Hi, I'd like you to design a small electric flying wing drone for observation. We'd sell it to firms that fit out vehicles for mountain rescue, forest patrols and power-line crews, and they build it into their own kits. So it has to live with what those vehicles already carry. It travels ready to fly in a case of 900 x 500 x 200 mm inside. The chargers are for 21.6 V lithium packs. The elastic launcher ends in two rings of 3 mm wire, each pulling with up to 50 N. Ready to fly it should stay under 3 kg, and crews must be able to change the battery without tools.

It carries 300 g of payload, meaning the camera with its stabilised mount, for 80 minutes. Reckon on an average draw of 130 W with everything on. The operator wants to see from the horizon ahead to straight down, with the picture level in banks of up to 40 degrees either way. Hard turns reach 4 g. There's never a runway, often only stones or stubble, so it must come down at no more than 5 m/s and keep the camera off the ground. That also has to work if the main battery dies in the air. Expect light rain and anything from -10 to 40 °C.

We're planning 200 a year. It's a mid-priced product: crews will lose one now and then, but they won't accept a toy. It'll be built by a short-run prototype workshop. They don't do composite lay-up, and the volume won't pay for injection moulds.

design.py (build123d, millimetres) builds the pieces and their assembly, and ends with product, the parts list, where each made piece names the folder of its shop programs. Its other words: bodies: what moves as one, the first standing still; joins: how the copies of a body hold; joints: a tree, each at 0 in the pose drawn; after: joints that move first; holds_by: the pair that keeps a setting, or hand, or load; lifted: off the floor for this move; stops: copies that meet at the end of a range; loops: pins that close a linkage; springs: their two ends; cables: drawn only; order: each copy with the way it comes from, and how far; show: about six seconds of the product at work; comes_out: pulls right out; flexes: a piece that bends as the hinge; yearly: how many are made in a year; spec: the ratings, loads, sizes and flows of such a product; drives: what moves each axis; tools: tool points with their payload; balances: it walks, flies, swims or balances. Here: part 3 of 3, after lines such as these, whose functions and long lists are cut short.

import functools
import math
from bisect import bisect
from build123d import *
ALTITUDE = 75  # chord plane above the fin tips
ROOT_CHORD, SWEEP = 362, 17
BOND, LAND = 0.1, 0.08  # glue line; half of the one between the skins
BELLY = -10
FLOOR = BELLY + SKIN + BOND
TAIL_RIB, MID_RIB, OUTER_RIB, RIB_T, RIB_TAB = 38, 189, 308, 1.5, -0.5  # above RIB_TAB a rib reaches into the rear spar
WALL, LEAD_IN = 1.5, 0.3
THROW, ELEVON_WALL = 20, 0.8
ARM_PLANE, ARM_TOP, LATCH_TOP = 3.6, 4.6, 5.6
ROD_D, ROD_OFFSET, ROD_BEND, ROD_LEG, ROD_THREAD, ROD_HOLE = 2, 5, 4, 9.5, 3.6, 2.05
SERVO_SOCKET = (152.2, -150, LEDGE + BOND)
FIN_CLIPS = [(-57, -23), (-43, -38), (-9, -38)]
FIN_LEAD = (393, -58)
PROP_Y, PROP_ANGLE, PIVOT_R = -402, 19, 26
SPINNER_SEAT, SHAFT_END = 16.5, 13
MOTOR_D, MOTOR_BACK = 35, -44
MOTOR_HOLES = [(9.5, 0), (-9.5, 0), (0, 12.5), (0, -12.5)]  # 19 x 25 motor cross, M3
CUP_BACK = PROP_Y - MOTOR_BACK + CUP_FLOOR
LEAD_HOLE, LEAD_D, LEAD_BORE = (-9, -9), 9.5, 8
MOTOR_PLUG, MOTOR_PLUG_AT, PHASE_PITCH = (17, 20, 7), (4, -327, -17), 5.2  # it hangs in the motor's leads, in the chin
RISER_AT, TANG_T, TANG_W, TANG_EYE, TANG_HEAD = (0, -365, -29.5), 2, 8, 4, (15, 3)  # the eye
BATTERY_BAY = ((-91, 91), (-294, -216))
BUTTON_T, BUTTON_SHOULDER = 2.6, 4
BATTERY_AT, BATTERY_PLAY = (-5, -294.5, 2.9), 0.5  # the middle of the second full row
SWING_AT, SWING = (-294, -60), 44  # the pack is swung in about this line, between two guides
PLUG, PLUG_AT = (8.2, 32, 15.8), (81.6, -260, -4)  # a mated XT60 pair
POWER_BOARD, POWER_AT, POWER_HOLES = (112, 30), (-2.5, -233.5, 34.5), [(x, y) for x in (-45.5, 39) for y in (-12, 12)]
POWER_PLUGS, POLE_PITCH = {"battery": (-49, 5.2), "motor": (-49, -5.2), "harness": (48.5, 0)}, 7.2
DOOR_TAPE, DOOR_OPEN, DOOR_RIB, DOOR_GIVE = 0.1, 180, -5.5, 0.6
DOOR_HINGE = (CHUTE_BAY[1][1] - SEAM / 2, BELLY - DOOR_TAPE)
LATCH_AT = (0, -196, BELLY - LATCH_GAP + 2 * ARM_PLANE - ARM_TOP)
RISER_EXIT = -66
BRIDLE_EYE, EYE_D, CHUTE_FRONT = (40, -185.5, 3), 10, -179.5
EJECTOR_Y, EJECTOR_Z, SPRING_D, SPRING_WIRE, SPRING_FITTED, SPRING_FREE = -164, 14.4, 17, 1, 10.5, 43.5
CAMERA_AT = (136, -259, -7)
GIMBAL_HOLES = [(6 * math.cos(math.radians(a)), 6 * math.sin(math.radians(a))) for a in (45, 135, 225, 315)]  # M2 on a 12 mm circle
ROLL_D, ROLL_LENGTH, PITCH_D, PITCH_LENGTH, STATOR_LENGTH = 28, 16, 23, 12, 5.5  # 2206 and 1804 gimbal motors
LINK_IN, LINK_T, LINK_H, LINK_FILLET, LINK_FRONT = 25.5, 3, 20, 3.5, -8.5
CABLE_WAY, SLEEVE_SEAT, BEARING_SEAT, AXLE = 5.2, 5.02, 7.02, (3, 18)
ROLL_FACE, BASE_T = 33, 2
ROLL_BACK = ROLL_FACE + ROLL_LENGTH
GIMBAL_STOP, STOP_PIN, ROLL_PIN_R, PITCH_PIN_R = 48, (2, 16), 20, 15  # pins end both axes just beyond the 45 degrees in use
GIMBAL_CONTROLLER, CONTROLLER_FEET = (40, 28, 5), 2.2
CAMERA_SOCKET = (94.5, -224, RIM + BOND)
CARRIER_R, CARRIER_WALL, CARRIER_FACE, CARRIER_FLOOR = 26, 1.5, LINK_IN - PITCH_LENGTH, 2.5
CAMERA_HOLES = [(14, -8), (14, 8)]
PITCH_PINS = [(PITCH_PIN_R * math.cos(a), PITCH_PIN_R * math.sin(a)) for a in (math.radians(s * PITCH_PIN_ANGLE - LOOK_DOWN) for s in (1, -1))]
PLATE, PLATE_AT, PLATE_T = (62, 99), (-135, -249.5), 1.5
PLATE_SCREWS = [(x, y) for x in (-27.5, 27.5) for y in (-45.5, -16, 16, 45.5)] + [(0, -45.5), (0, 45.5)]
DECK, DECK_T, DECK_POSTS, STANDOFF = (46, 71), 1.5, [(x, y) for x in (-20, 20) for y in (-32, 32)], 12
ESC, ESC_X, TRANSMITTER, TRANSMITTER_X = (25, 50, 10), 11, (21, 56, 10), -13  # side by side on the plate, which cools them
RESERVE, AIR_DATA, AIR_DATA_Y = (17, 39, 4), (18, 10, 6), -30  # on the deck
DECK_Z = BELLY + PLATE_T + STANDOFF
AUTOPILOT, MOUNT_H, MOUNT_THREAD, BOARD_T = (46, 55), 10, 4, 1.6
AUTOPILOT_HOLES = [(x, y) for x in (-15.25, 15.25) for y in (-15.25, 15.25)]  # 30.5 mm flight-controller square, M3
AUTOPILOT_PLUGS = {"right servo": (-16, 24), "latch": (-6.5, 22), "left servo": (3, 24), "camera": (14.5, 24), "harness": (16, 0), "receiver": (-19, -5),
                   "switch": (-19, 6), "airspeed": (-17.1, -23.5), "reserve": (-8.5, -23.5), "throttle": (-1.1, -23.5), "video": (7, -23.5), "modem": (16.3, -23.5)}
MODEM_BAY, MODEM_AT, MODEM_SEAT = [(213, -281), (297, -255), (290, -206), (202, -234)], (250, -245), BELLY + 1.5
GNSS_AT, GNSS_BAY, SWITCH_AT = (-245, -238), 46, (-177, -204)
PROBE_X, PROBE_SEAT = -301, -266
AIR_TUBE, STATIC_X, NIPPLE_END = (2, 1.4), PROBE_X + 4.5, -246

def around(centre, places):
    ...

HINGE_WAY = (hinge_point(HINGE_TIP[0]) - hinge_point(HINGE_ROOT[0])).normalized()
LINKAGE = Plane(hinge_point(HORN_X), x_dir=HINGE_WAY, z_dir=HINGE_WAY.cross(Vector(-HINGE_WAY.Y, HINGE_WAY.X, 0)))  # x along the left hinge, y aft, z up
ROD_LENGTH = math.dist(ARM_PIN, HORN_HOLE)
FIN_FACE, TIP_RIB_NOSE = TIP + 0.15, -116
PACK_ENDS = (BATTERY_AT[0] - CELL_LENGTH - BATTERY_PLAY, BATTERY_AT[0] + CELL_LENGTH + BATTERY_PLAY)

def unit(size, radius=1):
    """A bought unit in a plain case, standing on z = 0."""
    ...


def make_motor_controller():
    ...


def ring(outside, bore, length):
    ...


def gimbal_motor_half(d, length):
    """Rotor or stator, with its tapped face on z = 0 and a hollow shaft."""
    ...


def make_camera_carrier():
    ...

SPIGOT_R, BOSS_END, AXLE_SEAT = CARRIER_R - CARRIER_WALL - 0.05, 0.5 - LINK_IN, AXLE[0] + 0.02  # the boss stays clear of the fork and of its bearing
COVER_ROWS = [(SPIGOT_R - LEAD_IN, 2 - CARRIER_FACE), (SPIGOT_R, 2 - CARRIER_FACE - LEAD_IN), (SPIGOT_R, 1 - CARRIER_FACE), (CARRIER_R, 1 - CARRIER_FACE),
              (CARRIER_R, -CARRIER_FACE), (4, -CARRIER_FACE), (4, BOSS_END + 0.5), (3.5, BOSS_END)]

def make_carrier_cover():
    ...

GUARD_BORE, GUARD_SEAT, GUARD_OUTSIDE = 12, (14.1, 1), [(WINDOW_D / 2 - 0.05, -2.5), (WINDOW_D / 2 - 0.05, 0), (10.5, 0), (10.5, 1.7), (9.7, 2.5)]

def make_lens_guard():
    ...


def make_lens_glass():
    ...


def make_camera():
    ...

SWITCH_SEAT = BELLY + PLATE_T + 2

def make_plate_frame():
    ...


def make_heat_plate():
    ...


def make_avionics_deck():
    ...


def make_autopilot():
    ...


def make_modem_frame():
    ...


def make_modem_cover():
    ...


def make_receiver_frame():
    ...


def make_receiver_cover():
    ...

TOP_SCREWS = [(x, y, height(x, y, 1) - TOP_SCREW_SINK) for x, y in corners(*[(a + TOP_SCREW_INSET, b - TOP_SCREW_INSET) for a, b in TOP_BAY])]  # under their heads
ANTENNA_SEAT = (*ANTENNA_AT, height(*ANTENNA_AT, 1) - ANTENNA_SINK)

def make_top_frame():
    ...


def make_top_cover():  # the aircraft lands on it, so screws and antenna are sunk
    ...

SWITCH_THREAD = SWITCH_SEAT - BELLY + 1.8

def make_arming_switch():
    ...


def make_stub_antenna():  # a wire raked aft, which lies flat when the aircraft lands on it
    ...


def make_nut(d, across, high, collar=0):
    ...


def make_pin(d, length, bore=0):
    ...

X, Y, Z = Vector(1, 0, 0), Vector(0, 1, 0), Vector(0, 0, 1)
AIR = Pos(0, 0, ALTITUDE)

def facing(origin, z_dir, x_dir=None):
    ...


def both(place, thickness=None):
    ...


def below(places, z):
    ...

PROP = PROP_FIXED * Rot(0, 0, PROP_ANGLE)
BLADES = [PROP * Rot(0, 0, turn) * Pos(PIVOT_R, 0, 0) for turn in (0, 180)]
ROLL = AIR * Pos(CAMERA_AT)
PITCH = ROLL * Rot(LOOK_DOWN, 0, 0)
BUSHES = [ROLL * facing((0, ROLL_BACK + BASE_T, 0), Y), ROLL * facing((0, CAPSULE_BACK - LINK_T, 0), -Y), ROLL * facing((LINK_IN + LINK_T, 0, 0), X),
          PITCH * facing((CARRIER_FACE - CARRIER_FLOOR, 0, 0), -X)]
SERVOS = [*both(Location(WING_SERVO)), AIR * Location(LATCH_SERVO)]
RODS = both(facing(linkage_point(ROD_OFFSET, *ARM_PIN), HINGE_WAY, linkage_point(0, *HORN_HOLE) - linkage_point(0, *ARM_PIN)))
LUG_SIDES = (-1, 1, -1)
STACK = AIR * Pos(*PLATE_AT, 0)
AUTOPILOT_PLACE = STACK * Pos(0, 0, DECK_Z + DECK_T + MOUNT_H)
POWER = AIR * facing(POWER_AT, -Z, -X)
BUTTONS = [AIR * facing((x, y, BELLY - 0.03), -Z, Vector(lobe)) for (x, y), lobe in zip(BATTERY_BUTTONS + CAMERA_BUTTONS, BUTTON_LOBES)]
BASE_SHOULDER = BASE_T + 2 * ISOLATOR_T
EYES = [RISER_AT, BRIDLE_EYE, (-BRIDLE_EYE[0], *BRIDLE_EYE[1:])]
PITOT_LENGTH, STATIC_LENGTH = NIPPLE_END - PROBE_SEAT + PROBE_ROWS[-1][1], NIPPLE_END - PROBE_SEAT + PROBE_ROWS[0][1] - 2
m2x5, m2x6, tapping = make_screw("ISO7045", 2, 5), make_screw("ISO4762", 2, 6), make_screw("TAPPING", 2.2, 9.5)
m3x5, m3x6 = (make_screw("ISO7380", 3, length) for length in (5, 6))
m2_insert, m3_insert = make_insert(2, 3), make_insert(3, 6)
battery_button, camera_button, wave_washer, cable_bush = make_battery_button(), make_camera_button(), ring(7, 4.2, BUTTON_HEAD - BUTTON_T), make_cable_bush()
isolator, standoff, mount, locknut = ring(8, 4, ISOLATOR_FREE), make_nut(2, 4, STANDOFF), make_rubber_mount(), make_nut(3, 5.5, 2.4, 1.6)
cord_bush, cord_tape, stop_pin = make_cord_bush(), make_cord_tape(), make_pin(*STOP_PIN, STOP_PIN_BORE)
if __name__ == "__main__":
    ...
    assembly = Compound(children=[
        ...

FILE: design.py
        ROLL * facing((-LINK_IN - LINK_T + 2.2, 0, 0), -X) * ring(4.3, AXLE_SEAT, 3),  # Bearing inner ring-1
        PITCH * facing((COVER_ROWS[0][1], 0, 0), -X) * make_pin(*AXLE),  # Axle pin-1
        PITCH * facing((CARRIER_FACE, 0, 0), X) * gimbal_motor_half(PITCH_D, PITCH_LENGTH - STATOR_LENGTH - 0.1),  # Pitch rotor-1
        PITCH * make_camera_carrier(),  # Camera carrier-1
        *[PITCH * facing((CARRIER_FACE - CARRIER_FLOOR, y, z), X) * stop_pin for y, z in PITCH_PINS],  # Pitch stop pin
        *[PITCH * facing((CARRIER_FACE - CARRIER_FLOOR, y, z), -X) * m2x6 for y, z in GIMBAL_HOLES],  # Pitch rotor screw
        *[p * cable_bush for p in BUSHES],  # Cable bush
        PITCH * make_camera(),  # Camera-1
        PITCH * make_carrier_cover(),  # Carrier cover-1
        *[PITCH * facing((s * CARRIER_FACE, y, z), X * s) * m2x6 for s in (1, -1) for y, z in CAMERA_HOLES],  # Camera screw
        PITCH * facing((0, -CARRIER_R, 0), -Y) * make_lens_guard(),  # Lens guard-1
        PITCH * facing((0, -CARRIER_R - GUARD_SEAT[1], 0), -Y) * make_lens_glass(),  # Lens glass-1

        AIR * make_plate_frame(),  # Plate frame-1
        *[p * m2_insert for p in below(around(PLATE_AT, PLATE_SCREWS), BELLY + PLATE_T)],  # Plate insert
        STACK * Pos(0, 0, BELLY) * make_heat_plate(),  # Heat plate-1
        *[p * m2x5 for p in below(around(PLATE_AT, PLATE_SCREWS), BELLY)],  # Plate screw
        STACK * Pos(TRANSMITTER_X, 0, BELLY + PLATE_T) * unit(TRANSMITTER),  # Video transmitter-1
        STACK * Pos(ESC_X, 0, BELLY + PLATE_T) * make_motor_controller(),  # Motor controller-1
        *[STACK * Pos(x, y, BELLY + PLATE_T) * standoff for x, y in DECK_POSTS],  # Standoff
        *[p * m2x5 for p in below(around(PLATE_AT, DECK_POSTS), BELLY)],  # Standoff screw
        STACK * Pos(0, 0, DECK_Z) * make_avionics_deck(),  # Avionics deck-1
        *[STACK * Pos(x, y, DECK_Z + DECK_T) * m2x5 for x, y in DECK_POSTS],  # Deck screw
        *[STACK * Pos(x, y, DECK_Z + DECK_T) * mount for x, y in AUTOPILOT_HOLES],  # Rubber mount
        *[p * m3x5 for p in below(around(PLATE_AT, AUTOPILOT_HOLES), DECK_Z)],  # Mount screw
        AUTOPILOT_PLACE * make_autopilot(),  # Autopilot-1
        *[AUTOPILOT_PLACE * Pos(x, y, BOARD_T) * m3x5 for x, y in AUTOPILOT_HOLES],  # Autopilot screw
        STACK * Pos(0, AIR_DATA_Y, DECK_Z + DECK_T) * unit(AIR_DATA),  # Airspeed sensor-1
        STACK * Pos(0, 0, DECK_Z + DECK_T) * unit(RESERVE),  # Reserve capacitor-1
        AIR * make_top_frame(),  # Top frame-1
        *[AIR * Pos(x, y, z - WALL) * m2_insert for x, y, z in TOP_SCREWS],  # Top insert
        AIR * make_top_cover(),  # Top cover-1
        *[AIR * Pos(place) * m2x5 for place in TOP_SCREWS],  # Top screw
        AIR * Pos(*GNSS_AT, FLOOR) * unit((38, 38, 11), 4),  # Satellite receiver-1
        AIR * make_receiver_frame(),  # Receiver frame-1
        AIR * make_receiver_cover(),  # Receiver cover-1
        AIR * Pos(*SWITCH_AT, SWITCH_SEAT) * make_arming_switch(),  # Arming switch-1
        AIR * facing((*SWITCH_AT, BELLY - 0.02), -Z) * make_nut(6, 7.5, 1.5),  # Switch nut-1
        AIR * make_modem_frame(),  # Modem frame-1
        AIR * make_modem_cover(),  # Modem cover-1
        AIR * Pos(*MODEM_AT, MODEM_SEAT + BOND) * Rot(0, 0, SWEEP) * unit((54, 27, 8)),  # Modem-1
        AIR * Pos(ANTENNA_SEAT) * make_stub_antenna(),  # Stub antenna-1
        AIR * facing(Vector(ANTENNA_SEAT) - Z * WALL, -Z) * make_nut(4, 7, 2),  # Antenna nut-1
    ])

# ---------------------------------------------------------------- the product

def at(x, y, z):
    return [x, y, z + ALTITUDE]


def spot(place, x=0, y=0, z=0):
    return list((place * Pos(x, y, z)).position)


def way(place, x=0, y=0, z=1):
    return list((place * Pos(x, y, z)).position - place.position)


def copies(name, first, last=None):
    """Name-1 to Name-first, or Name-first to Name-last."""
    return [f"{name}-{k}" for k in (range(first, last + 1) if last else range(1, first + 1))]


def one(*names):
    return [f"{name}-1" for name in names]


def made(material, finish, *names, **more):
    return {name: {"folder": name.lower().replace(" ", "_"), "material": material, "finish": finish, **more} for name in names}


def stock(kind, *names, **more):
    return {name: {"bought": kind, **more} for name in names}


def tapped(d, places, start, end, axis="z", male=False):
    point = lambda a, b, c: [a, b, c] if axis == "z" else [c, a, b]
    pitch = {2: 0.4, 2.5: 0.45, 3: 0.5, 4: 0.7, 5: 0.8, 6: 0.75}[d]
    return [{"male": male, "d": d, "pitch": pitch, "from": point(a, b, start), "to": point(a, b, end)} for a, b in places]


def shoulder_screw(name, shoulder, finish):
    return stock(f"shoulder screw DIN 923 M3, shoulder 4 x {shoulder:g}", name, material=STAINLESS, finish=finish, grams=1.1,
                 threads=tapped(3, [(0, 0)], -shoulder - 4.5, -shoulder, male=True))


def joined(how, host, pieces):
    return [[copy, host, how] for copy in pieces]


def put(names, side=None, travel=40, **more):
    return {"put": [names] if isinstance(names, str) else names, **({"from": list(side), "travel": travel} if side else {}), **more}


def with_inserts(frame, inserts, side):
    return {"group": frame, "steps": [put(f"{frame}-1"), put(inserts, side, 10)]}


def cable(d, finish, *points):
    """A lead through points of the airframe; (body, x, y, z) for one on a moving part."""
    named = [p if isinstance(p[0], str) else ("frame", *p) for p in points]
    spots = [Vector(at(*p[1:])) for p in named]
    legs = [Vector(), *[(b - a).normalized() for a, b in zip(spots, spots[1:])], Vector()]
    return {"d": d, "finish": finish, "through": [[p[0], list(s), list((a + b).normalized())] for p, s, a, b in zip(named, spots, legs, legs[1:])]}


def cores(*points):
    """A flat lead of three cores: signal, supply and return."""
    return [cable(0.8, f"{colour} plastic", *[(*p[:-3], p[-3] + s, p[-2], p[-1] + (s if k else 0)) for k, p in enumerate(points)])
            for colour, s in (("orange", -0.7), ("red", 0), ("brown", 0.7))]


def plug(place, x, y, rise=6):
    """Where a lead stands up from its socket on a board."""
    return [tuple((AIR.inverse() * place * Pos(x, y, BOARD_T + z)).position) for z in (0, rise)]


def socket(name):
    return plug(AUTOPILOT_PLACE, *AUTOPILOT_PLUGS[name])


def pole(name, side):
    """Where the plus (1) or minus (-1) lead of a pair is soldered into the power board."""
    x, y = POWER_PLUGS[name]
    return plug(POWER, x + POLE_PITCH / 2 * side, y, 3)


def plug_end(end, side):
    """The front (-1) or rear (1) end of the battery's plug, at its plus (1) or minus (-1) pole."""
    x, y, z = PLUG_AT
    return [(x, y + end * (PLUG[1] / 2 + reach), z + (PLUG[2] + POLE_PITCH * side) / 2) for reach in (0, 7)]


def on_plate(x, y, z):
    return PLATE_AT[0] + x, PLATE_AT[1] + y, BELLY + PLATE_T + z


def phase_lead(finish, k, x, z):
    """From the motor through its plug and a loop in the chin, which lets the plug come out of the nose; then along the right leading edge."""
    start = [(LEAD_HOLE[0] + x, y, LEAD_HOLE[1] + z) for y in (PROP_Y - MOTOR_BACK, CUP_BACK + 1.5)]
    out, back, level = MOTOR_PLUG_AT[0] + PHASE_PITCH * k, -22.4 - 3.2 * k, 3.2 * k - 1
    front, rear = ((out, MOTOR_PLUG_AT[1] + end * MOTOR_PLUG[1] / 2, MOTOR_PLUG_AT[2] + MOTOR_PLUG[2] / 2) for end in (-1, 1))
    return [cable(3, finish, *start, (3.2 * k - 1, -346, -13.5), front),
            cable(3, finish, rear, ((out + back) / 2, rear[1] + (out - back) / 2, -12.5), (back, rear[1], -12.5), (back - 2, -331 + 3 * k, -12.5),
                  (-37, -336.5 + 3 * k, -10.8), (-52, -336.5, level - 1), (-77, -331, level), (-112, -318, level + 1.5), (-133, -309, level + 2.2),
                  (-141, -297, level + 2.2), (-131 + 3 * k, -288, 0.5 + k), on_plate(ESC_X + 4 * k, -ESC[1] / 2 - 6, 7.5), on_plate(ESC_X + 4 * k, -ESC[1] / 2, 7))]


def air_hose(x, k):
    """From a nipple to its port on the air-data module."""
    z = 3.3 * k
    return cable(3, "clear", (x, NIPPLE_END, 0), (x + 1.5, -237 - 2 * k, 1), (-286, -229 - 4 * k, 2 + z / 2), (-274, -241, 1 + z), (-269, -256, 1 + z), (-255, -265, 2 + z),
                 (-MID_RIB, -266, 3 + z), (-173, -277, 5 + z), (-164, -294, 6 + z), (-151 + 3 * k, -301, 8 + z / 2), (-140 + 7 * k, -293, 8.5),
                 (PLATE_AT[0] - 4 + 8 * k, PLATE_AT[1] + AIR_DATA_Y - AIR_DATA[1] / 2, DECK_Z + DECK_T + 3.5))


def near(origin, *offsets):
    return [tuple(Vector(origin) + p) for p in offsets]


def on_roll_stage(*points):
    return [("roll stage", *p) for p in near(CAMERA_AT, *points)]


def across(y, z):
    """Through both bay walls and under the spar, from the right wing to the left."""
    return [(-94, -201 + y, 2 + z), (-80, -201 + y, 2 + z), (-42, -211 + y, 1.6 + z), (42, -211 + y, 1.6 + z), (80, -201 + y, 2 + z), (94, -200 + y, 2 + z)]


def servo_lead(side):
    """An extension ends in a socket in the servo's bay, where the servo's own lead plugs in."""
    extension = near(SERVO_SOCKET, (0, -24, 11), (0, -14, 6), (0, -7, 5))
    own = [*near(SERVO_SOCKET, (0, 7, 5), (3, 16, 7), (11, 16, 8), (16, 1, 8)), (174.6, -154, 1)]
    return [[(side * x, y, z) for x, y, z in run] for run in (extension, own)]


def fin_antenna(side):
    x, y = FIN_LEAD
    face = FIN_FACE - 1.3
    run = [(OUTER_RIB, -186, 7), (345, -135, 3), (382, -78, 2), (x - 1.5, y - 2, 0), (x, y, -4), (x, y, -8), (face - 2, y, -16),
           *[(face, y, z) for y, z in FIN_CLIPS], (face, -4, FIN_CLIPS[-1][1])]
    return [(side * x, y, z) for x, y, z in run]


def eye_loop(eye, *way):
    """A cord's loop through a bushed eye, closed so far away."""
    x, y, z = eye
    return [tuple(Vector(eye) + way), *[(x + dx, y + way[1] * share, z + way[2] * share) for dx, share in ((3.2, 0.45), (2.8, 0.08), (0, 0), (-2.8, 0.08), (-3.2, 0.45))],
            tuple(Vector(eye) + way)]


GREY, BLACK, RAW = "#c6cad0 paint", "black plastic", "#e4e2dc plastic"
BRIGHT, DARK, SLEEVE = "aluminium", "black paint", "grey plastic"
AL, SHEET_AL, STAINLESS, SPRING_STEEL = "aluminium 6061-T6", "aluminium 5052-H32", "stainless steel 304", "stainless spring steel 301"
LAMINATE = "phenolic laminate"
UP, DOWN, FORE, AFT, LEFT, RIGHT = (0, 0, 1), (0, 0, -1), (0, -1, 0), (0, 1, 0), (1, 0, 0), (-1, 0, 0)
SIDES = (("left", "Left", 1, LEFT), ("right", "Right", 2, RIGHT))
MOTOR = "air-cooled brushless outrunner motor 3536, 560 rpm/V, 21.6 V 520 W"
SERVO = "digital metal-gear wide-voltage wing servo 3.7 to 8.2 V, 0.38 N m at 6 V, 120 degrees of travel"  # the latch's also runs on the reserve capacitor
ROLL_MOTOR = "three-phase gimbal motor 2206 with hollow shaft and Hall angle sensors, 12 V 0.6 A"
PITCH_MOTOR = "three-phase gimbal motor 1804 with hollow shaft and Hall angle sensors, 12 V 0.4 A"
SWITCH = "latching push-button switch with lamp and M6 bush, 12 V 0.5 A"
SERVO_THROW = 36  # gives the elevons their throw; the rest of the servo's travel is left for trim
BLADE_FOLD = 72  # the blades then lie on the nose

CONTROLLER_Y = ROLL_BACK + BASE_T + CONTROLLER_FEET
TO_GIMBAL = [*near(CAMERA_SOCKET, (0, 0, 6), (0, -2, 13)), (94.5, -236, 16), (97, -241, 22), (100, -234, 25), (102, -225, 18), (102, -219, 8), (102, -210, 3),
             (107, -202.5, 2), *near(CAMERA_AT, (1 - GIMBAL_CONTROLLER[0] / 2, CONTROLLER_Y + 2.5, 8))]  # its loop lets the module down to reach the plug
TO_ROLL_MOTOR = near(CAMERA_AT, (-9, CONTROLLER_Y, 12.5), (-9, ROLL_BACK + 1, 13), (-9.5, ROLL_BACK - 2, 12.4), (-9, ROLL_BACK - 3, 10.7))
THROUGH_ROLL = [*near(CAMERA_AT, (0, CONTROLLER_Y, 0), (0, ROLL_BACK - 3, 0)), *on_roll_stage((0, 37, 0), (0, 30, 0))]
TO_PITCH_MOTOR = [*THROUGH_ROLL, *on_roll_stage((2.5, 27.4, 0), (14, 27.4, 0), (21, 23, 0), (23, PITCH_D / 2, 0))]
BUTTON_COPIES = copies("Battery button", 2) + copies("Camera button", 2)
BUTTON_BODIES = ["right battery button", "left battery button", "inner camera button", "outer camera button"]
HINGE_AXES = [list(HINGE_WAY), [HINGE_WAY.X, -HINGE_WAY.Y, -HINGE_WAY.Z]]
RIBS = copies("Mid rib", 2) + copies("Outer rib", 2) + copies("Tail rib", 2) + copies("Rear spar", 2)
BETWEEN_SKINS = RIBS + one("Firewall", "Battery tray", "Parachute tub", "Left nose strip", "Right nose strip", "Left tip strip", "Right tip strip",
                           "Left tip rib", "Right tip rib", "Left hook block", "Right hook block", "Probe block")
FRAMES = one("Left servo frame", "Right servo frame", "Modem frame")
EDGE_TAPES = one("Left edge tape", "Right edge tape")
CAMERA_SIDES = (CARRIER_FACE - CARRIER_FLOOR, COVER_ROWS[0][1])

product = {
    "name": "Flying wing observation drone",
    "yearly": 200,
    "pieces": {
        **made("PC", GREY, "Lower skin", "Upper skin"),
        **made("PC", "clear", "Mid rib", "Outer rib", "Tail rib", "Rear spar"),
        **made(LAMINATE, GREY, "Fin"),
        **made(LAMINATE, "#b9b98a plastic", "Horn", "Avionics deck"),
        **made("PA12", GREY, "Left elevon", "Right elevon", "Left servo cover", "Right servo cover", "Battery hatch", "Parachute hatch", "Modem cover",
               "Receiver cover", "Top cover", "Camera housing", "Capsule", "Left tip strip", "Right tip strip"),
        **made("PA12", RAW, "Left nose strip", "Right nose strip", "Left tip rib", "Right tip rib", "Left hook block", "Right hook block", "Probe block",
               "Left servo frame", "Right servo frame", "Firewall", "Battery tray", "Parachute tub", "Latch bracket", "Ejector plate", "Camera frame",
               "Plate frame", "Modem frame", "Receiver frame", "Top frame"),
        **made("PA12", BLACK, "Battery button", "Camera button"),
        **made(SPRING_STEEL, "stainless steel", "Launch hook", "Ejector spring"),
        **made(SPRING_STEEL, "stainless steel", "Pushrod", threads=tapped(2, [(0, 0), (ROD_LENGTH, 0)], -ROD_LEG, ROD_THREAD - ROD_LEG, male=True)),
        **made(STAINLESS, "stainless steel", "Riser tang"),
        **made("mild steel S235", "zinc steel", "Trim weight"),
        **made(AL, "#70757c paint", "Probe"),
        **made(AL, BRIGHT, "Motor cup"),
        **made("aluminium 7075-T6", BRIGHT, "Yoke"),
        **made(AL, DARK, "Spinner", "Camera link", "Camera carrier", "Carrier cover", "Lens guard"),
        **made(SHEET_AL, DARK, "Capsule disc"),
        **made(SHEET_AL, BRIGHT, "Gimbal base"),
        **made(SHEET_AL, "#69747f paint", "Heat plate"),
        **made("foam", "dark grey plastic", "Battery pad"),
        **made("FR4", "green plastic", "Power board", "Autopilot"),

        **stock("polyurethane leading-edge tape 25 x 0.4, cut to length", "Left edge tape", "Right edge tape", material="TPU", finish="#b9bec5 plastic",
                grams=3.5, flexible=True),
        **stock("glass-cloth hinge tape 14 x 0.2, cut to length", "Hinge tape", material="fabric", finish=GREY, grams=1, flexible=True),
        **stock("clear polyester hinge tape 19 x 0.1, cut to length", "Door tape", material="PET", finish="clear", grams=0.4, flexible=True),
        **stock("waterproof cloth tape 10 x 0.2 that tears by hand, cut to length", "Cord tape", material="fabric", finish="red fabric", grams=0.05, flexible=True),
        **stock("carbon fibre tube 10 x 8, cut to length", "Main spar", material="carbon fibre", finish=BLACK, grams=27),
        **stock("nylon wire clip with 2 mm stem", "Wire clip", material="PA6", finish=BLACK, grams=0.05),
        **stock(f"stainless tube 2 x 1.4, cut to {PITOT_LENGTH} mm", "Pitot tube", material=STAINLESS, finish="stainless steel", grams=0.7),
        **stock(f"stainless tube 2 x 1.4, cut to {STATIC_LENGTH} mm", "Static tube", material=STAINLESS, finish="stainless steel", grams=0.15),
        **stock("polyester webbing 20 x 0.8, cut to length", "Pull tab", material="fabric", finish="red fabric", grams=0.5, flexible=True),
        **stock("XT60 plug and socket with caps, 60 A", "Battery plug", finish="yellow plastic", grams=8),
        **stock("keyed flat three-pole plug and socket with 3.5 mm contacts, 30 A", "Motor plug", finish="yellow plastic", grams=5),
        **stock(SERVO, "Servo case", finish=BLACK, grams=14),
        **stock(SERVO, "Servo output", finish="brass", grams=1, threads=tapped(2, [(0, 0)], 3.5, -2)),
        **stock("nylon servo arm, 25-tooth spline, 10 mm", "Servo arm", material="PA6", finish="white plastic", grams=0.2),
        **stock("heavy nylon servo arm, 25-tooth spline, 13 mm", "Latch arm", material="PA6", finish="white plastic", grams=0.4),
        **stock("keyed three-way servo socket, 3 A", "Servo socket", finish=BLACK, grams=0.5),
        **stock("keyed five-way socket, 2 A", "Camera socket", finish=RAW, grams=0.7),
        **stock(MOTOR, "Motor stator", finish=BRIGHT, grams=72, threads=tapped(3, MOTOR_HOLES, MOTOR_BACK, MOTOR_BACK + 5)),
        **stock(MOTOR, "Motor rotor", finish=BRIGHT, grams=48,
                threads=tapped(5, [(0, 0)], SHAFT_END, 3.5, male=True) + tapped(2.5, [(0, 0)], SHAFT_END, SHAFT_END - 6)),
        **stock("folding propeller blade 10.5 x 8, 8 mm root", "Blade", material="PA6-GF30", finish=BLACK, grams=6.5),
        **stock("sensorless brushless motor controller 6S 40 A with brake and current limit, set to 24 A, with XT60 and MT60 sockets", "Motor controller", finish=BLACK, grams=36),
        **stock("lithium-ion battery 6S2P of 21700 cells, 21.6 V 9 Ah, with protection board, thermistor and lead", "Battery",
                finish="#27508f plastic", grams=885),
        **stock("annular parachute 1.3 m, drag coefficient 2.2, light ripstop nylon, packed in its bag", "Parachute", material="fabric",
                finish="#e2641e plastic", grams=88),
        **stock(ROLL_MOTOR, "Roll stator", "Roll rotor", finish=DARK, grams=16, threads=tapped(2, GIMBAL_HOLES, 0, 4.5)),
        **stock(PITCH_MOTOR, "Pitch stator", "Pitch rotor", finish=DARK, grams=10, threads=tapped(2, GIMBAL_HOLES, 0, 4.5)),
        **stock("two-axis gimbal controller 12 V 1.5 A, with two three-phase outputs, sensor inputs and a serial port", "Gimbal controller", finish=BLACK, grams=8),
        **stock("video camera module 720 x 576 with lens and inertial sensor, 12 V 2 W", "Camera", finish=BLACK, grams=32,
                threads=[hole for x, depth in zip(CAMERA_SIDES, (-5, 5)) for hole in tapped(2, CAMERA_HOLES, x, x + depth, "x")]),
        **stock("coated optical window 14 x 1", "Lens glass", material="glass", finish="#16222e plastic", grams=0.4),
        **stock("silicone isolating washer 8 x 4 x 1.8", "Isolator", material="silicone", finish="black rubber", grams=0.08),
        **stock("rubber bobbin mount M3 female 8 x 10", "Rubber mount", finish="black rubber", grams=1.1,
                threads=tapped(3, [(0, 0)], 0, MOUNT_THREAD) + tapped(3, [(0, 0)], MOUNT_H, MOUNT_H - MOUNT_THREAD)),
        **stock("brass hexagon spacer M2 x 12, tapped through", "Standoff", finish="brass", grams=1.1, threads=tapped(2, [(0, 0)], 0, STANDOFF)),
        **stock("video transmitter 12 V 5 W", "Video transmitter", finish=BRIGHT, grams=34),
        **stock("two-way radio modem 5 V 2 W", "Modem", finish=BRIGHT, grams=18),
        **stock("satellite receiver with patch antenna and compass, 5 V 0.3 W", "Satellite receiver", finish=BLACK, grams=26),
        **stock("air-data module 5 V, I2C: differential sensor and barometer, with pitot and static ports", "Airspeed sensor", finish=BLACK, grams=3),
        **stock("prismatic supercapacitor 1.2 F 5.5 V, 50 milliohm, with lead and plug", "Reserve capacitor", finish=BRIGHT, grams=4),
        **stock(SWITCH, "Arming switch", finish="#9aa0a8 plastic", grams=2, threads=tapped(6, [(0, 0)], -SWITCH_THREAD, 0, male=True)),
        **stock("panel nut M6 x 0.75", "Switch nut", material=STAINLESS, finish="stainless steel", grams=0.2, threads=tapped(6, [(0, 0)], 0, 1.5)),
        **stock("whip antenna of sleeved steel cable, with M4 stud, coaxial lead and plug", "Stub antenna", finish="black rubber", grams=2,
                threads=tapped(4, [(0, 0)], -5, 0, male=True)),
        **stock("curved spring washer 4.2 x 7 x 0.25, 0.7 mm free, 20 N at 0.5 mm", "Button washer", material=SPRING_STEEL, finish="blackened steel", grams=0.05),
        **stock("flanged brass sleeve 4 x 5 x 5.5", "Cable bush", material="brass", finish="brass", grams=0.4),
        **stock("nylon cable bush 9.5 x 2.4 with flange", "Lead bush", material="PA6", finish=BLACK, grams=0.1),
        **stock("nylon cable bush 4 x 2 with flange", "Cord bush", material="PA6", finish=BLACK, grams=0.02),
        **stock("flanged ball bearing F683ZZ, 3 x 7 x 3", "Bearing outer ring", "Bearing inner ring", material="bearing steel 100Cr6", finish="steel", grams=0.25),
        **stock("coiled spring pin ISO 8750 2 x 16, 2.2 mm free, for a hole of 2.0 to 2.1", "Roll stop pin", "Pitch stop pin", material=SPRING_STEEL,
                finish="stainless steel", grams=0.25),
        **stock("ISO2338 3x18", "Axle pin"),

        # Screws in metal threads go in with a medium thread locker; the thread-forming screws and the nylon-insert nuts lock themselves.
        **stock("ISO7045 M2x5", "Power screw", "Housing screw", "Plate screw", "Standoff screw", "Deck screw", "Top screw"),
        **stock("ISO7045 M2x5", "Arm screw", finish="blackened steel"),
        **stock("ISO4762 M2x6", "Roll stator screw", "Pitch stator screw", "Pitch rotor screw", "Camera screw"),
        **stock("ISO4762 M2x8", "Roll rotor screw"), **stock("ISO4762 M2.5x8", "Spinner screw"),
        **stock("ISO4762 M3x20", "Pivot screw"),
        **stock("ISO7380 M3x5", "Mount screw", "Autopilot screw"), **stock("ISO7380 M3x6", "Motor screw"),
        **stock("TAPPING 2.2x9.5", "Fin screw", "Servo screw", "Bracket screw", "Cup screw", "Capsule screw"),
        **shoulder_screw("Button screw", BUTTON_SHOULDER, "blackened steel"), **shoulder_screw("Base screw", BASE_SHOULDER, "stainless steel"),
        **stock("ISO10511 M2", "Rod keeper"), **stock("ISO4035 M4", "Antenna nut"),
        **stock("ISO10511 M3", "Pivot nut"), **stock("ISO7040 M5", "Yoke nut"), **stock("ISO7089 M5", "Yoke washer"),
        **stock("INSERT M2x3", "Power insert", "Housing insert", "Plate insert", "Top insert"), **stock("INSERT M3x6", "Button insert", "Base insert"),
    },
    "bodies": {
        "frame": [],
        "propeller": one("Motor rotor", "Yoke", "Yoke washer", "Yoke nut", "Spinner", "Spinner screw") + copies("Pivot screw", 2) + copies("Pivot nut", 2),
        **{f"{side} blade": [f"Blade-{k}"] for side, _, k, _ in SIDES},
        **{f"{side} servo arm": [f"Servo output-{k}", f"Servo arm-{k}", f"Arm screw-{k}"] for side, _, k, _ in SIDES},
        **{f"{side} pushrod": [f"Pushrod-{k}", *copies("Rod keeper", 2 * k - 1, 2 * k)] for side, _, k, _ in SIDES},
        **{f"{side} elevon": [f"{name} elevon-1", f"Horn-{k}"] for side, name, k, _ in SIDES},
        "roll stage": [*one("Roll rotor", "Capsule disc", "Camera link", "Capsule", "Pitch stator", "Bearing outer ring"),
                       *copies("Roll rotor screw", 4), *copies("Capsule screw", 4), *copies("Pitch stator screw", 4), *copies("Cable bush", 2, 3),
                       *copies("Roll stop pin", 2)],
        "pitch stage": [*one("Pitch rotor", "Camera carrier", "Camera", "Carrier cover", "Lens guard", "Lens glass", "Axle pin", "Bearing inner ring"),
                        *copies("Pitch rotor screw", 4), *copies("Camera screw", 4), "Cable bush-4", *copies("Pitch stop pin", 2)],
        "latch": ["Servo output-3", "Latch arm-1", "Arm screw-3"],
        "parachute hatch": one("Parachute hatch"),
        "parachute": one("Parachute", "Ejector plate"),
        **{body: [copy] for body, copy in zip(BUTTON_BODIES, BUTTON_COPIES)},
    },
    "joins": [
        # bonded for good, with a polyurethane glue that doesn't craze the skins
        *joined("glue", "Lower skin-1", BETWEEN_SKINS + FRAMES + one("Upper skin", "Camera frame", "Plate frame")),
        *joined("glue", "Upper skin-1", BETWEEN_SKINS + one("Receiver frame", "Top frame")),
        *joined("glue", "Battery tray-1", one("Main spar", "Parachute tub") + copies("Cord bush", 2, 3)),
        *joined("glue", "Probe block-1", one("Probe", "Pitot tube", "Static tube")), ["Pitot tube-1", "Probe-1", "glue"],
        ["Camera socket-1", "Camera frame-1", "glue"], *joined("glue", "Firewall-1", one("Riser tang", "Trim weight")),
        *[[a, b, "glue"] for _, name, k, _ in SIDES for a, b in (
            (f"Horn-{k}", f"{name} elevon-1"), (f"Launch hook-{k}", f"{name} hook block-1"), (f"{name} hook block-1", f"Outer rib-{k}"),
            (f"Servo socket-{k}", f"{name} servo frame-1"), (f"Mid rib-{k}", f"Rear spar-{k}"), (f"Outer rib-{k}", f"Rear spar-{k}"),
            *[(copy, f"Fin-{k}") for copy in copies("Wire clip", 3 * k - 2, 3 * k)])],
        *[[copy, f"{host}-1", "glue"] for copy, host in zip(copies("Cable bush", 4), ("Gimbal base", "Camera link", "Camera link", "Camera carrier"))],
        ["Lead bush-1", "Motor cup-1", "glue"], ["Cord bush-1", "Riser tang-1", "glue"],
        ["Lens guard-1", "Camera carrier-1", "glue"], ["Lens glass-1", "Lens guard-1", "glue"],
        # bearing and axle are set with retaining compound once the motor's screws are tight, so that the fork isn't strained
        ["Bearing outer ring-1", "Camera link-1", "glue"], *joined("glue", "Axle pin-1", one("Carrier cover", "Bearing inner ring")),
        *joined("press", "Camera link-1", copies("Roll stop pin", 2)), *joined("press", "Camera carrier-1", copies("Pitch stop pin", 2)),
        # the spring stays in the tub; the plate leaves with the parachute's bag
        ["Ejector spring-1", "Parachute tub-1", "glue"], ["Ejector plate-1", "Parachute-1", "glue"],
        # self-adhesive
        *joined("glue", "Lower skin-1", EDGE_TAPES + one("Door tape") + copies("Cord tape", 3)), *joined("glue", "Upper skin-1", EDGE_TAPES + copies("Hinge tape", 2)),
        *[[f"Hinge tape-{k}", f"{name} elevon-1", "glue"] for _, name, k, _ in SIDES],
        ["Door tape-1", "Parachute hatch-1", "glue"], ["Battery pad-1", "Battery tray-1", "glue"], ["Pull tab-1", "Battery-1", "glue"],
        # covers and units on double-sided tape, which is peeled and renewed to change them
        *[[f"{name} cover-1", f"{name} frame-1", "glue"] for name in ("Left servo", "Right servo", "Modem", "Receiver")],
        *joined("glue", "Lower skin-1", one("Left servo cover", "Right servo cover", "Satellite receiver")),
        ["Modem-1", "Modem cover-1", "glue"], ["Gimbal controller-1", "Gimbal base-1", "glue"],
        *joined("glue", "Heat plate-1", one("Video transmitter", "Motor controller")), *joined("glue", "Avionics deck-1", one("Airspeed sensor", "Reserve capacitor")),
        # knurled inserts, set with heat
        *joined("press", "Top frame-1", copies("Top insert", 4)), *joined("press", "Battery tray-1", copies("Button insert", 2) + copies("Power insert", 4)),
        *joined("press", "Camera frame-1", copies("Button insert", 3, 4) + copies("Housing insert", 2)),
        *joined("press", "Camera housing-1", copies("Base insert", 3)), *joined("press", "Plate frame-1", copies("Plate insert", 10)),
        # arms pushed on their splines, and kept there by a screw
        *[[arm, f"Servo output-{k}", "press"] for k, arm in enumerate(copies("Servo arm", 2) + one("Latch arm"), 1)],
    ],
    "joints": [
        {"name": "propeller", "type": "hinge", "on": "frame", "moves": "propeller", "at": spot(PROP), "axis": FORE},
        # Spinning holds the blades open and the airflow folds them, at any angle of the propeller; they fold furthest when it is upright
        *[{"name": f"{side} blade fold", "type": "hinge", "on": "propeller", "moves": f"{side} blade", "at": spot(BLADES[k - 1]),
           "axis": way(BLADES[k - 1], 0, 1, 0), "range": [0, BLADE_FOLD], "after": {"propeller": 90 - PROP_ANGLE}, "holds_by": "load"}
          for side, _, k, _ in SIDES],
        *[joint for side, _, k, _ in SIDES for joint in (
            {"name": f"{side} servo", "type": "hinge", "on": "frame", "moves": f"{side} servo arm", "at": spot(SERVOS[k - 1], z=ARM_PLANE),
             "axis": HINGE_AXES[k - 1], "range": [-SERVO_THROW, SERVO_THROW]},
            {"name": f"{side} rod end", "type": "hinge", "on": f"{side} servo arm", "moves": f"{side} pushrod", "at": spot(RODS[k - 1], z=-ROD_OFFSET),
             "axis": HINGE_AXES[k - 1]},
            {"name": f"{side} elevon", "type": "hinge", "on": "frame", "moves": f"{side} elevon", "at": spot(both(Location(LINKAGE))[k - 1]),
             "axis": HINGE_AXES[k - 1], "range": [-THROW, THROW], "flexes": f"Hinge tape-{k}"})],
        {"name": "camera roll", "type": "hinge", "on": "frame", "moves": "roll stage", "at": spot(ROLL, y=ROLL_FACE + 6), "axis": AFT, "range": [-GIMBAL_STOP, GIMBAL_STOP]},
        {"name": "camera pitch", "type": "hinge", "on": "roll stage", "moves": "pitch stage", "at": spot(ROLL), "axis": LEFT,
         "range": [-GIMBAL_STOP, GIMBAL_STOP]},
        {"name": "parachute latch", "type": "hinge", "on": "frame", "moves": "latch", "at": at(*LATCH_AT), "axis": UP, "range": [0, 90]},
        # The hatch opens in flight, and the air lays it back on the belly.
        {"name": "parachute hatch", "type": "hinge", "on": "frame", "moves": "parachute hatch", "at": at(0, *DOOR_HINGE), "axis": LEFT,
         "range": [0, DOOR_OPEN], "after": {"parachute latch": 90}, "flexes": "Door tape-1", "holds_by": one("Latch arm", "Parachute hatch"), "lifted": True},
        # The spring's stroke; the air then draws the pack away and opens the canopy on its bridle
        {"name": "parachute", "type": "slide", "on": "frame", "moves": "parachute", "at": at(0, EJECTOR_Y, EJECTOR_Z), "axis": DOWN,
         "range": [0, SPRING_FREE - SPRING_FITTED], "after": {"parachute latch": 90, "parachute hatch": DOOR_OPEN}, "comes_out": True, "lifted": True},
        *[{"name": body, "type": "hinge", "on": "frame", "moves": body, "at": spot(place), "axis": DOWN, "range": [0, 180], "holds_by": [f"Button washer-{k}", copy]}
          for k, (body, copy, place) in enumerate(zip(BUTTON_BODIES, BUTTON_COPIES, BUTTONS), 1)],
    ],
    "loops": [{"between": [f"{side} pushrod", f"{side} elevon"], "at": spot(RODS[k - 1], ROD_LENGTH, 0, -ROD_OFFSET), "axis": HINGE_AXES[k - 1]}
              for side, _, k, _ in SIDES],
    "stops": [{"joint": "parachute hatch", "at": DOOR_OPEN, "between": one("Parachute hatch", "Lower skin")},
              *[{"joint": f"{side} blade fold", "at": 0, "between": [f"Blade-{k}", "Yoke-1"]} for side, _, k, _ in SIDES],
              *[stop for k, end in enumerate((-GIMBAL_STOP, GIMBAL_STOP), 1) for stop in (
                  {"joint": "camera roll", "at": end, "between": [f"Roll stop pin-{k}", "Camera housing-1"]},
                  {"joint": "camera pitch", "at": end, "between": [f"Pitch stop pin-{k}", "Camera link-1"]})],
              *[{"joint": body, "at": end, "between": [copy, f"{host}-1"]} for end in (0, 180)
                for body, copy, host in zip(BUTTON_BODIES, BUTTON_COPIES, ["Battery tray"] * 2 + ["Camera frame"] * 2)]],
    "springs": [{"copy": "Ejector spring-1", "from": ["frame", at(0, EJECTOR_Y, EJECTOR_Z + SPRING_FITTED)], "to": ["parachute", at(0, EJECTOR_Y, EJECTOR_Z)]}],
    "drives": [
        {"joint": "propeller", "by": one("Motor stator", "Motor rotor"), "rated": 0.25, "peak": 0.4, "speed": 66000},
        *[{"joint": joint, "by": [f"Servo case-{k}", f"Servo output-{k}"], "rated": 0.15, "peak": 0.38, "speed": 450}
          for k, joint in enumerate(("left servo", "right servo", "parachute latch"), 1)],
        {"joint": "camera roll", "by": one("Roll stator", "Roll rotor"), "rated": 0.03, "peak": 0.05, "speed": 120},
        {"joint": "camera pitch", "by": one("Pitch stator", "Pitch rotor"), "rated": 0.02, "peak": 0.03, "speed": 120},
    ],
    "tools": [{"on": "Camera-1", "at": spot(ROLL), "payload_kg": 0.3}],
    "balances": True,
    # Rails, all from the power board, which the battery (21.6 V, 9 Ah) feeds through an XT60 plug; both its leads are long enough to part it outside the wing:
    #   21.6 V -> 30 A blade fuse -> shunt -> two cut-off transistors -> motor controller, limited to 24 A (0.4 N m) -> three phase leads -> propeller motor
    #   21.6 V -> 4 A fuse -> three converters:
    #     6 V, 3 A -> harness -> autopilot -> both elevon servos and the latch servo, each on a three-core lead with its pulse;
    #       the latch's has a locking JST ZE plug, the left elevon's a JST PH and the right elevon's a JST XH, so that none fits another's socket
    #     5 V, 1 A -> harness -> autopilot, and from there the modem, the satellite receiver, the air-data module and the reserve capacitor
    #     12 V, 2 A -> harness -> autopilot -> video transmitter, and camera socket -> gimbal controller -> three phases and a flat sensor lead
    #       to each gimbal motor, a flat cable to the camera
    # If the battery, a fuse or a rail fails, the reserve capacitor (4 J to use) feeds the autopilot's controller and the latch servo (1 J), which opens the parachute.
    # The arming switch lies in the line that turns the cut-off transistors on, and its lamp shows that the drive is live. The autopilot feeds that line
    # only after it has seen the switch open, so a fresh battery never finds the propeller armed. The motor controller brakes the propeller for landing.
    # The switch's lead has a Pico-Clasp plug, which doesn't fit the video transmitter's 12 V socket (JST GH).
    # The motor's air leaves on top of the nose and never enters the wing. The grey plate cools the motor controller and the transmitter, whose leads
    # have the slack to be plugged with the plate held under the wing; the autopilot's are plugged through the top hatch.
    "cables": [
        *[lead for finish, side in (("red plastic", 1), (BLACK, -1)) for lead in (
            cable(3, finish, (PACK_ENDS[1] - BATTERY_PLAY, -284, 19.5 + 1.7 * side), (71.5, -276, 19.5 + 1.7 * side), (72, -252, 19 + 1.7 * side),
                  (73, -234, 17.5 + 1.7 * side), (78, -226 - 1.6 * side, 10.5 + side), *plug_end(1, side)[::-1]),
            cable(3, finish, *pole("battery", side), (57, -226.5 + 1.7 * side, 22 - 1.2 * side), (68, -228 + 1.7 * side, 24), (80 + 1.7 * side, -243, 25.5),
                  (80 + 1.7 * side, -280, 24), (81.6, -293 + 1.7 * side, 14), *plug_end(-1, side)[::-1]),
            cable(3, finish, *pole("motor", side), (35, -239 - 1.7 * side, 23), (-35, -239 - 1.7 * side, 23), (-62, -228 - 1.7 * side, 21.5), (-88, -228 - 1.7 * side, 21.5),
                  (-99 + 1.7 * side, -238, 18), (-99 + 1.7 * side, -245, 8), (-99 + 1.7 * side, -234, -0.5), (-104 + 1.7 * side, -214, 0), (-116, -207.5 + 1.7 * side, 0),
                  on_plate(ESC_X - 3.6 * side, ESC[1] / 2 + 8, 7), on_plate(ESC_X - 3.6 * side, ESC[1] / 2, 6)))],
        *[lead for phase in (("red plastic", -1, -1.8, -1), ("yellow plastic", 0, 0, 2.1), (BLACK, 1, 1.8, -1)) for lead in phase_lead(*phase)],
        cable(1.2, "white plastic", *socket("throttle"), (-131, -279, 25), (-122, -288, 19), (-120, -289, 6), (-119, -282, 1.5), on_plate(ESC_X + 7, -ESC[1] / 2, 9)),
        cable(3.5, SLEEVE, *[plug(AUTOPILOT_PLACE, AUTOPILOT_PLUGS["harness"][0] + x, 0, 2.4)[1] for x in (6, 12)], (-97, -243, 25), (-85, POWER_AT[1], 29.5),
              plug(POWER, POWER_PLUGS["harness"][0] + 6, 0, 2.4)[1]),
        *[cable(0.8, finish, *near(socket("reserve")[0], (x, 0, 0), (x, 0, 7), (x, -4, 9), (x, -6, 0), (x - 3, -3, -4), (x, 2, -4.5), (x + 3, 4, -9)))
          for finish, x in (("red plastic", -1), (BLACK, 1))],
        *cores(*socket("right servo"), (-154, -219, 24), (-155, -204, 22), *servo_lead(-1)[0]),
        *cores(*socket("left servo"), (-124, -219, 24), (-112, -203, 21), (-104, -198, 7), *across(2.2, 0), (138, -188, 4), *servo_lead(1)[0]),
        *[core for side in (1, -1) for core in cores(*servo_lead(side)[1])],
        *cores(*socket("latch"), (-134, -218, 25), (-116, -202, 23), (-106, -199, 9), *across(1, 2.2)[:3], (-10, -209.5, 4), (3, -207.5, 4), (5, -202, 4)),
        cable(2, SLEEVE, *socket("modem"), (-112, -271, 27), (-105, -258, 15), (-104, -226, 7), *across(-1.3, 1), (120, -196.5, 3), (155, -196.5, 4), (176, -206, 4),
              (183, -228, 5), (MID_RIB, -238, 6), (212, -249, 5), (223, -250.5, 4.5), (228, -251, -0.4)),
        cable(2.5, SLEEVE, *socket("camera"), (-112, -222, 20), (-104, -216, 4), *across(0, -1)[:5], (90, -202, 1), *near(CAMERA_SOCKET, (0, 14, 3), (0, 7, 3))),
        *cores(*TO_GIMBAL), cable(1.2, SLEEVE, *[(x - 1, y, z + (1 if k else 0)) for k, (x, y, z) in enumerate(TO_GIMBAL)]),
        *cores(*TO_ROLL_MOTOR), cable(0.5, SLEEVE, *[(2 * CAMERA_AT[0] - x, y, z) for x, y, z in TO_ROLL_MOTOR]),
        *cores(*TO_PITCH_MOTOR), cable(0.5, SLEEVE, *[(*p[:-1], p[-1] - 1.4) for p in TO_PITCH_MOTOR]),
        cable(0.5, SLEEVE, *THROUGH_ROLL,
              *on_roll_stage((0, 27.4, 3), (1, 27.4, 9), (10, 26, 12), (24, 21, 11.5), (29.6, 16, 8), (30.5, 9, 0.5), (31, 2.5, 0), (29, 0, 0), (23, 0, 0)),
              *[("pitch stage", *p) for p in near(CAMERA_AT, (15, 0, 0), (CAMERA_SIDES[0] - 2.5, 0, 0))]),
        cable(1.5, SLEEVE, *socket("video"), (-133, -280, 25), (-146, -288, 16), (-149, -289, 5), (-148, -284, -1), on_plate(TRANSMITTER_X, -TRANSMITTER[1] / 2, 6)),
        cable(2, SLEEVE, *socket("receiver"), (-163, -252, 24), (-176, -242, 11), (-MID_RIB, -238, 6), (-210, -238, 0), (GNSS_AT[0] + 19, GNSS_AT[1], -3)),
        cable(1.5, SLEEVE, *socket("switch"), (-163, -238, 22), (-172, -222, 8), (-176, -210, 6), (*SWITCH_AT, SWITCH_SEAT + 9)),
        cable(1.2, SLEEVE, *socket("airspeed"), (-150, -279, 23), (-143, -282, 17), (-141, -282, DECK_Z + DECK_T + AIR_DATA[2])),
        air_hose(PROBE_X, 0), air_hose(STATIC_X, 1),
        cable(1.4, BLACK, *near(ANTENNA_SEAT, (0, 0, -5), (-1, 3, -10)), (-156, -201, 21), (-168, -192, 14), (-160, -188, 5), (-149, -203, 0), (-148, -214, -1),
              on_plate(TRANSMITTER_X, TRANSMITTER[1] / 2, 6)),
        cable(1.2, SLEEVE, (270, -236, -0.4), (277, -228, 3), (292, -207, 4), *fin_antenna(1)),
        cable(1.2, SLEEVE, (232, -244, -0.4), (215, -240, 4), (MID_RIB, -234, 2), (180, -213, 1), (165, -198, 1), (150, -196.5, 0), (118, -196.5, 0), *across(-1.5, -1.8)[::-1],
              (-150, -194, 3), (-MID_RIB, -190, 8), (-260, -192, 8), *fin_antenna(-1)),
        # The bridle: a front leg with chafe sleeve and knot, and two rear legs, each looped through an eye that a hand reaches.
        # The front leg is taped down round the battery hatch, so that nobody has to move it to change the battery.
        # Between them the aircraft hangs level on its back, camera uppermost.
        cable(2, "black fabric", *eye_loop(RISER_AT, 0, 13, -0.5)),
        cable(4, "#55606b fabric", *near(RISER_AT, (0, 12, -0.5)), (-2.5, -340, -29), (-8, -326, -27)),
        cable(5, "black fabric", (-8, -326, -27), (-16, -317, -24)),
        cable(2.5, "black fabric", (-16, -317, -24), (-30, -309, -19.2), (-48, -305, -14.5), (-66, -303.2, -12), (-79, -303, -11.6), (-89, -303, -11.6),
              (-92, -302.4, -11.6), (-96.4, -298.5, -11.6), (-97.7, -292, -11.6), (-97.7, -283, -11.6), (-97.7, -229, -11.6), (-97.7, -224, -11.6),
              (-94, -211, -11.6), (-83, -202, -11.6), (-69, -197.5, -11.8), (RISER_EXIT, -192, -12),
              (RISER_EXIT, -187.4, -9.5), (RISER_EXIT, -186.8, -3), (RISER_EXIT, -184.5, 3), ("parachute", RISER_EXIT, CHUTE_FRONT, 5.5)),
        *[cable(1.6, "black fabric", ("parachute", *tip), *loop, ("parachute", *tip)) for eye in EYES[1:] for tip, *loop, _ in [eye_loop(eye, 0, CHUTE_FRONT - eye[1] + 1, 0)]],
    ],
    "order": [
        # the airframe, bonded shut with its leads laid in
        {"group": "Firewall", "steps": [put("Firewall-1"), put("Riser tang-1", path=[[0, 0, 20], [0, -30, 0]]), put("Trim weight-1", AFT, 10)]},
        with_inserts("Top frame", copies("Top insert", 4), UP),
        with_inserts("Camera frame", copies("Button insert", 3, 4) + copies("Housing insert", 2), DOWN),
        with_inserts("Plate frame", copies("Plate insert", 10), DOWN),
        {"group": "centre", "steps": [
            put("Battery tray-1"), put(copies("Button insert", 2) + copies("Power insert", 4), DOWN, 50), put(copies("Cord bush", 2, 3), LEFT, 8),
            put("Main spar-1", LEFT, 420),
            *[put(f"{rib}-{k}", out, 130) for rib in ("Mid rib", "Outer rib") for _, _, k, out in SIDES]]},
        {"group": "upper half", "steps": [put("Upper skin-1"), put("Receiver frame-1", DOWN), put("@Top frame", DOWN)]},
        {"group": "probe", "steps": [put("Probe-1"), put("Pitot tube-1", AFT, 50)]},
        put("Lower skin-1"),
        *[put(f"@{group}", UP) for group in ("Firewall", "Camera frame", "Plate frame")],
        put(FRAMES + one("Left tip rib", "Right tip rib") + copies("Rear spar", 2), UP), put(one("Left tip strip", "Right tip strip"), UP),
        put(one("Left nose strip", "Right nose strip", "Left hook block", "Right hook block", "Arming switch"), UP), put("Switch nut-1", DOWN, 10),
        put("Motor plug-1", UP), put("@centre", UP, 60), put("Parachute tub-1", UP, 60),
        put(one("Camera socket") + copies("Servo socket", 2), UP),
        put(one("Probe block") + copies("Tail rib", 2), UP), put("@probe", FORE), put("Static tube-1", AFT, 10),
        put("@upper half", UP, 60),
        put(EDGE_TAPES, FORE, 50), put(copies("Launch hook", 2), DOWN, 20),

        # All else goes in from outside, and comes out again the same way.
        put(one("Left elevon", "Right elevon"), AFT, 60), put(copies("Hinge tape", 2), UP, 10),
        *[step for side, name, k, out in SIDES for step in (
            {"group": f"{side} linkage", "steps": [
                put([f"Servo case-{k}", f"Servo output-{k}"]),
                *[put(f"{piece}-{k}", way(SERVOS[k - 1]), 15) for piece in ("Servo arm", "Arm screw", "Pushrod")],
                put(f"Horn-{k}", way(SERVOS[k - 1], z=-1), 12), put(copies("Rod keeper", 2 * k - 1, 2 * k), way(SERVOS[k - 1], z=-1), 5)]},
            put(f"@{side} linkage", way(SERVOS[k - 1], 0, LUG_SIDES[k - 1], 0), 30),
            put(copies("Servo screw", 2 * k - 1, 2 * k), way(SERVOS[k - 1], 0, LUG_SIDES[k - 1], 0), 20),
            put(f"{name} servo cover-1", DOWN, 20),
            put(f"Fin-{k}", out, 10), put(copies("Fin screw", 3 * k - 2, 3 * k), out, 15), put(copies("Wire clip", 3 * k - 2, 3 * k), [-v for v in out], 10))],
        {"group": "modem", "steps": [put("Modem cover-1"), put("Modem-1", UP, 10)]}, put("@modem", DOWN, 20),
        put("Satellite receiver-1", UP, 50), put("Receiver cover-1", UP, 10),
        {"group": "avionics", "steps": [
            put("Avionics deck-1"), put(copies("Rubber mount", 4) + one("Airspeed sensor", "Reserve capacitor"), UP, 10), put(copies("Mount screw", 4), DOWN, 10),
            put(copies("Standoff", 4), DOWN, 10), put(copies("Deck screw", 4), UP, 10), put("Autopilot-1", UP, 10), put(copies("Autopilot screw", 4), UP, 10)]},
        {"group": "avionics plate", "steps": [
            put("Heat plate-1"), put(one("Video transmitter", "Motor controller"), UP, 10), put("@avionics", UP, 20), put(copies("Standoff screw", 4), DOWN, 10)]},
        put("@avionics plate", DOWN), put(copies("Plate screw", 10), DOWN, 10),
        {"group": "top hatch", "steps": [put("Top cover-1"), put("Stub antenna-1", UP, 15), put("Antenna nut-1", DOWN, 10)]},
        put("@top hatch", UP, 20), put(copies("Top screw", 4), UP, 10),
        {"group": "fork", "steps": [put("Camera link-1"), put(copies("Roll stop pin", 2), AFT, 10)]},
        {"group": "camera head", "steps": [
            put("Camera carrier-1"), put(copies("Pitch stop pin", 2), LEFT, 10), put("Cable bush-4", RIGHT),
            put(one("Pitch rotor", "Pitch stator"), LEFT, 20), put(copies("Pitch rotor screw", 4), RIGHT),
            put("Camera-1", RIGHT), put("Carrier cover-1", RIGHT, 10), put(copies("Camera screw", 2), LEFT, 10), put(copies("Camera screw", 3, 4), RIGHT, 10),
            put("Lens guard-1", way(PITCH, 0, -1, 0), 10), put("Lens glass-1", way(PITCH, 0, -1, 0), 10)]},
        {"group": "gimbal", "steps": [
            put(one("Roll rotor", "Roll stator")), put("Capsule disc-1", FORE, 10), put("@fork", FORE, 20),
            put("Cable bush-2", FORE, 12), put(copies("Roll rotor screw", 4), FORE, 12),
            put("@camera head", FORE, 60), put("Cable bush-3", LEFT, 10), put(copies("Pitch stator screw", 4), LEFT, 10),
            put(one("Bearing outer ring", "Bearing inner ring"), RIGHT, 10), put("Axle pin-1", RIGHT, 20),
            put("Capsule-1", FORE, 80), put(copies("Capsule screw", 4), AFT, 12), put("Gimbal base-1", AFT, 10),
            put("Cable bush-1", AFT, 10), put(copies("Roll stator screw", 4), AFT, 10)]},
        {"group": "camera module", "steps": [
            put("Camera housing-1"), put(copies("Base insert", 3), AFT, 8), put(copies("Isolator", 3), AFT, 5), put("@gimbal", UP, 60),
            put(copies("Isolator", 4, 6), AFT, 5), put(copies("Base screw", 3), AFT, 15), put("Gimbal controller-1", path=[[0, 0.3, 0], [0, 0, 40]])]},
        put("@camera module", DOWN, 50), put(copies("Housing screw", 2), DOWN, 10),
        {"group": "latch", "steps": [put("Latch bracket-1"), put(["Servo case-3", "Servo output-3"], UP, 30), put(copies("Servo screw", 5, 6), AFT, 20)]},
        put("@latch", path=[[0, 0, 2.4], [0, 24, 0], [0, 0, -45]]), put(copies("Bracket screw", 2), DOWN, 20),
        {"group": "parachute pack", "steps": [put("Parachute-1"), put("Ejector plate-1", UP, 10)]},
        put("Ejector spring-1", DOWN), put("@parachute pack", DOWN),
        put("Parachute hatch-1", turn={"at": at(0, *DOOR_HINGE), "axis": LEFT, "angle": 90}, path=[[0, -3, 0], [0, 0, -15]]), put("Door tape-1", DOWN, 10),
        put(copies("Cord tape", 3), DOWN, 10),
        put("Latch arm-1", DOWN, 10), put("Arm screw-3", DOWN, 10),
        put("Battery pad-1", DOWN, 60), put("Power board-1", DOWN, 55), put(copies("Power screw", 4), DOWN, 50),
        {"group": "motor", "steps": [
            put("Motor cup-1"), put("Lead bush-1", AFT, 10), put(one("Motor stator", "Motor rotor"), FORE), put(copies("Motor screw", 4), AFT, 10)]},
        put("@motor", FORE), put(copies("Cup screw", 4), FORE, 12),
        {"group": "propeller", "steps": [put("Yoke-1"), *[step for k, p in enumerate(BLADES, 1) for step in (
            put(f"Blade-{k}", way(p, 1, 0, 0), 15), put(f"Pivot screw-{k}", way(p, 0, 1, 0), 25), put(f"Pivot nut-{k}", way(p, 0, -1, 0), 10))]]},
        put("@propeller", FORE, 25), *[put(copy, FORE, 25) for copy in one("Yoke washer", "Yoke nut", "Spinner", "Spinner screw")],
        put("Cord bush-1", LEFT, 10),
        {"group": "battery", "steps": [put("Battery-1"), put("Pull tab-1", DOWN, 10)]},
        put("@battery", turn={"at": at(0, *SWING_AT), "axis": LEFT, "angle": -SWING}, path=[[0, 0, -70]]),  # nose first, then swung up along the guides
        put("Battery plug-1", DOWN, 30),
        put("Battery hatch-1", turn={"at": at(0, BATTERY_BAY[1][0], -18), "axis": LEFT, "angle": -14}, path=[[0, 3, -0.6], [0, 0, -30]]),
        put(BUTTON_COPIES, DOWN, 10), put(copies("Button washer", 4), DOWN, 10), put(copies("Button screw", 4), DOWN, 12),
    ],
    "show": [
        {"move": {"propeller": 720, "left servo": 33, "right servo": 33, "camera pitch": -40}, "seconds": 1, "steady": True},
        {"move": {"propeller": 1440, "left servo": -33, "right servo": 33, "camera roll": 40}, "seconds": 1, "steady": True},
        {"move": {"propeller": 2160, "left servo": 33, "right servo": -33, "camera roll": -40, "camera pitch": 42}, "seconds": 1.2, "steady": True},
        {"move": {"propeller": 2520 + 90 - PROP_ANGLE, "left servo": 0, "right servo": 0, "camera roll": 0, "camera pitch": 0}, "seconds": 1},
        {"move": {"left blade fold": BLADE_FOLD, "right blade fold": BLADE_FOLD, "parachute latch": 90}, "seconds": 0.7},
        {"move": {"parachute hatch": DOOR_OPEN}, "seconds": 0.6},
        {"move": {"parachute": SPRING_FREE - SPRING_FITTED}, "seconds": 0.5},
    ],
    "spec": {
        "size": [810, 425, 145], "grams": 2500, "volts": 21.6, "watts": 130, "run_hours": 1.33,
        "loads": [*[{"on": hook, "newtons": 50, "way": FORE} for hook in copies("Launch hook", 2)],  # the catapult's 4 g
                  *[{"on": "Riser tang-1", "newtons": 200, "way": pull, "at": at(*RISER_AT)} for pull in (AFT, DOWN)],  # the parachute's opening, 8 g
                  {"on": "Battery-1", "newtons": 35, "way": DOWN}],  # a 4 g turn
    },
}
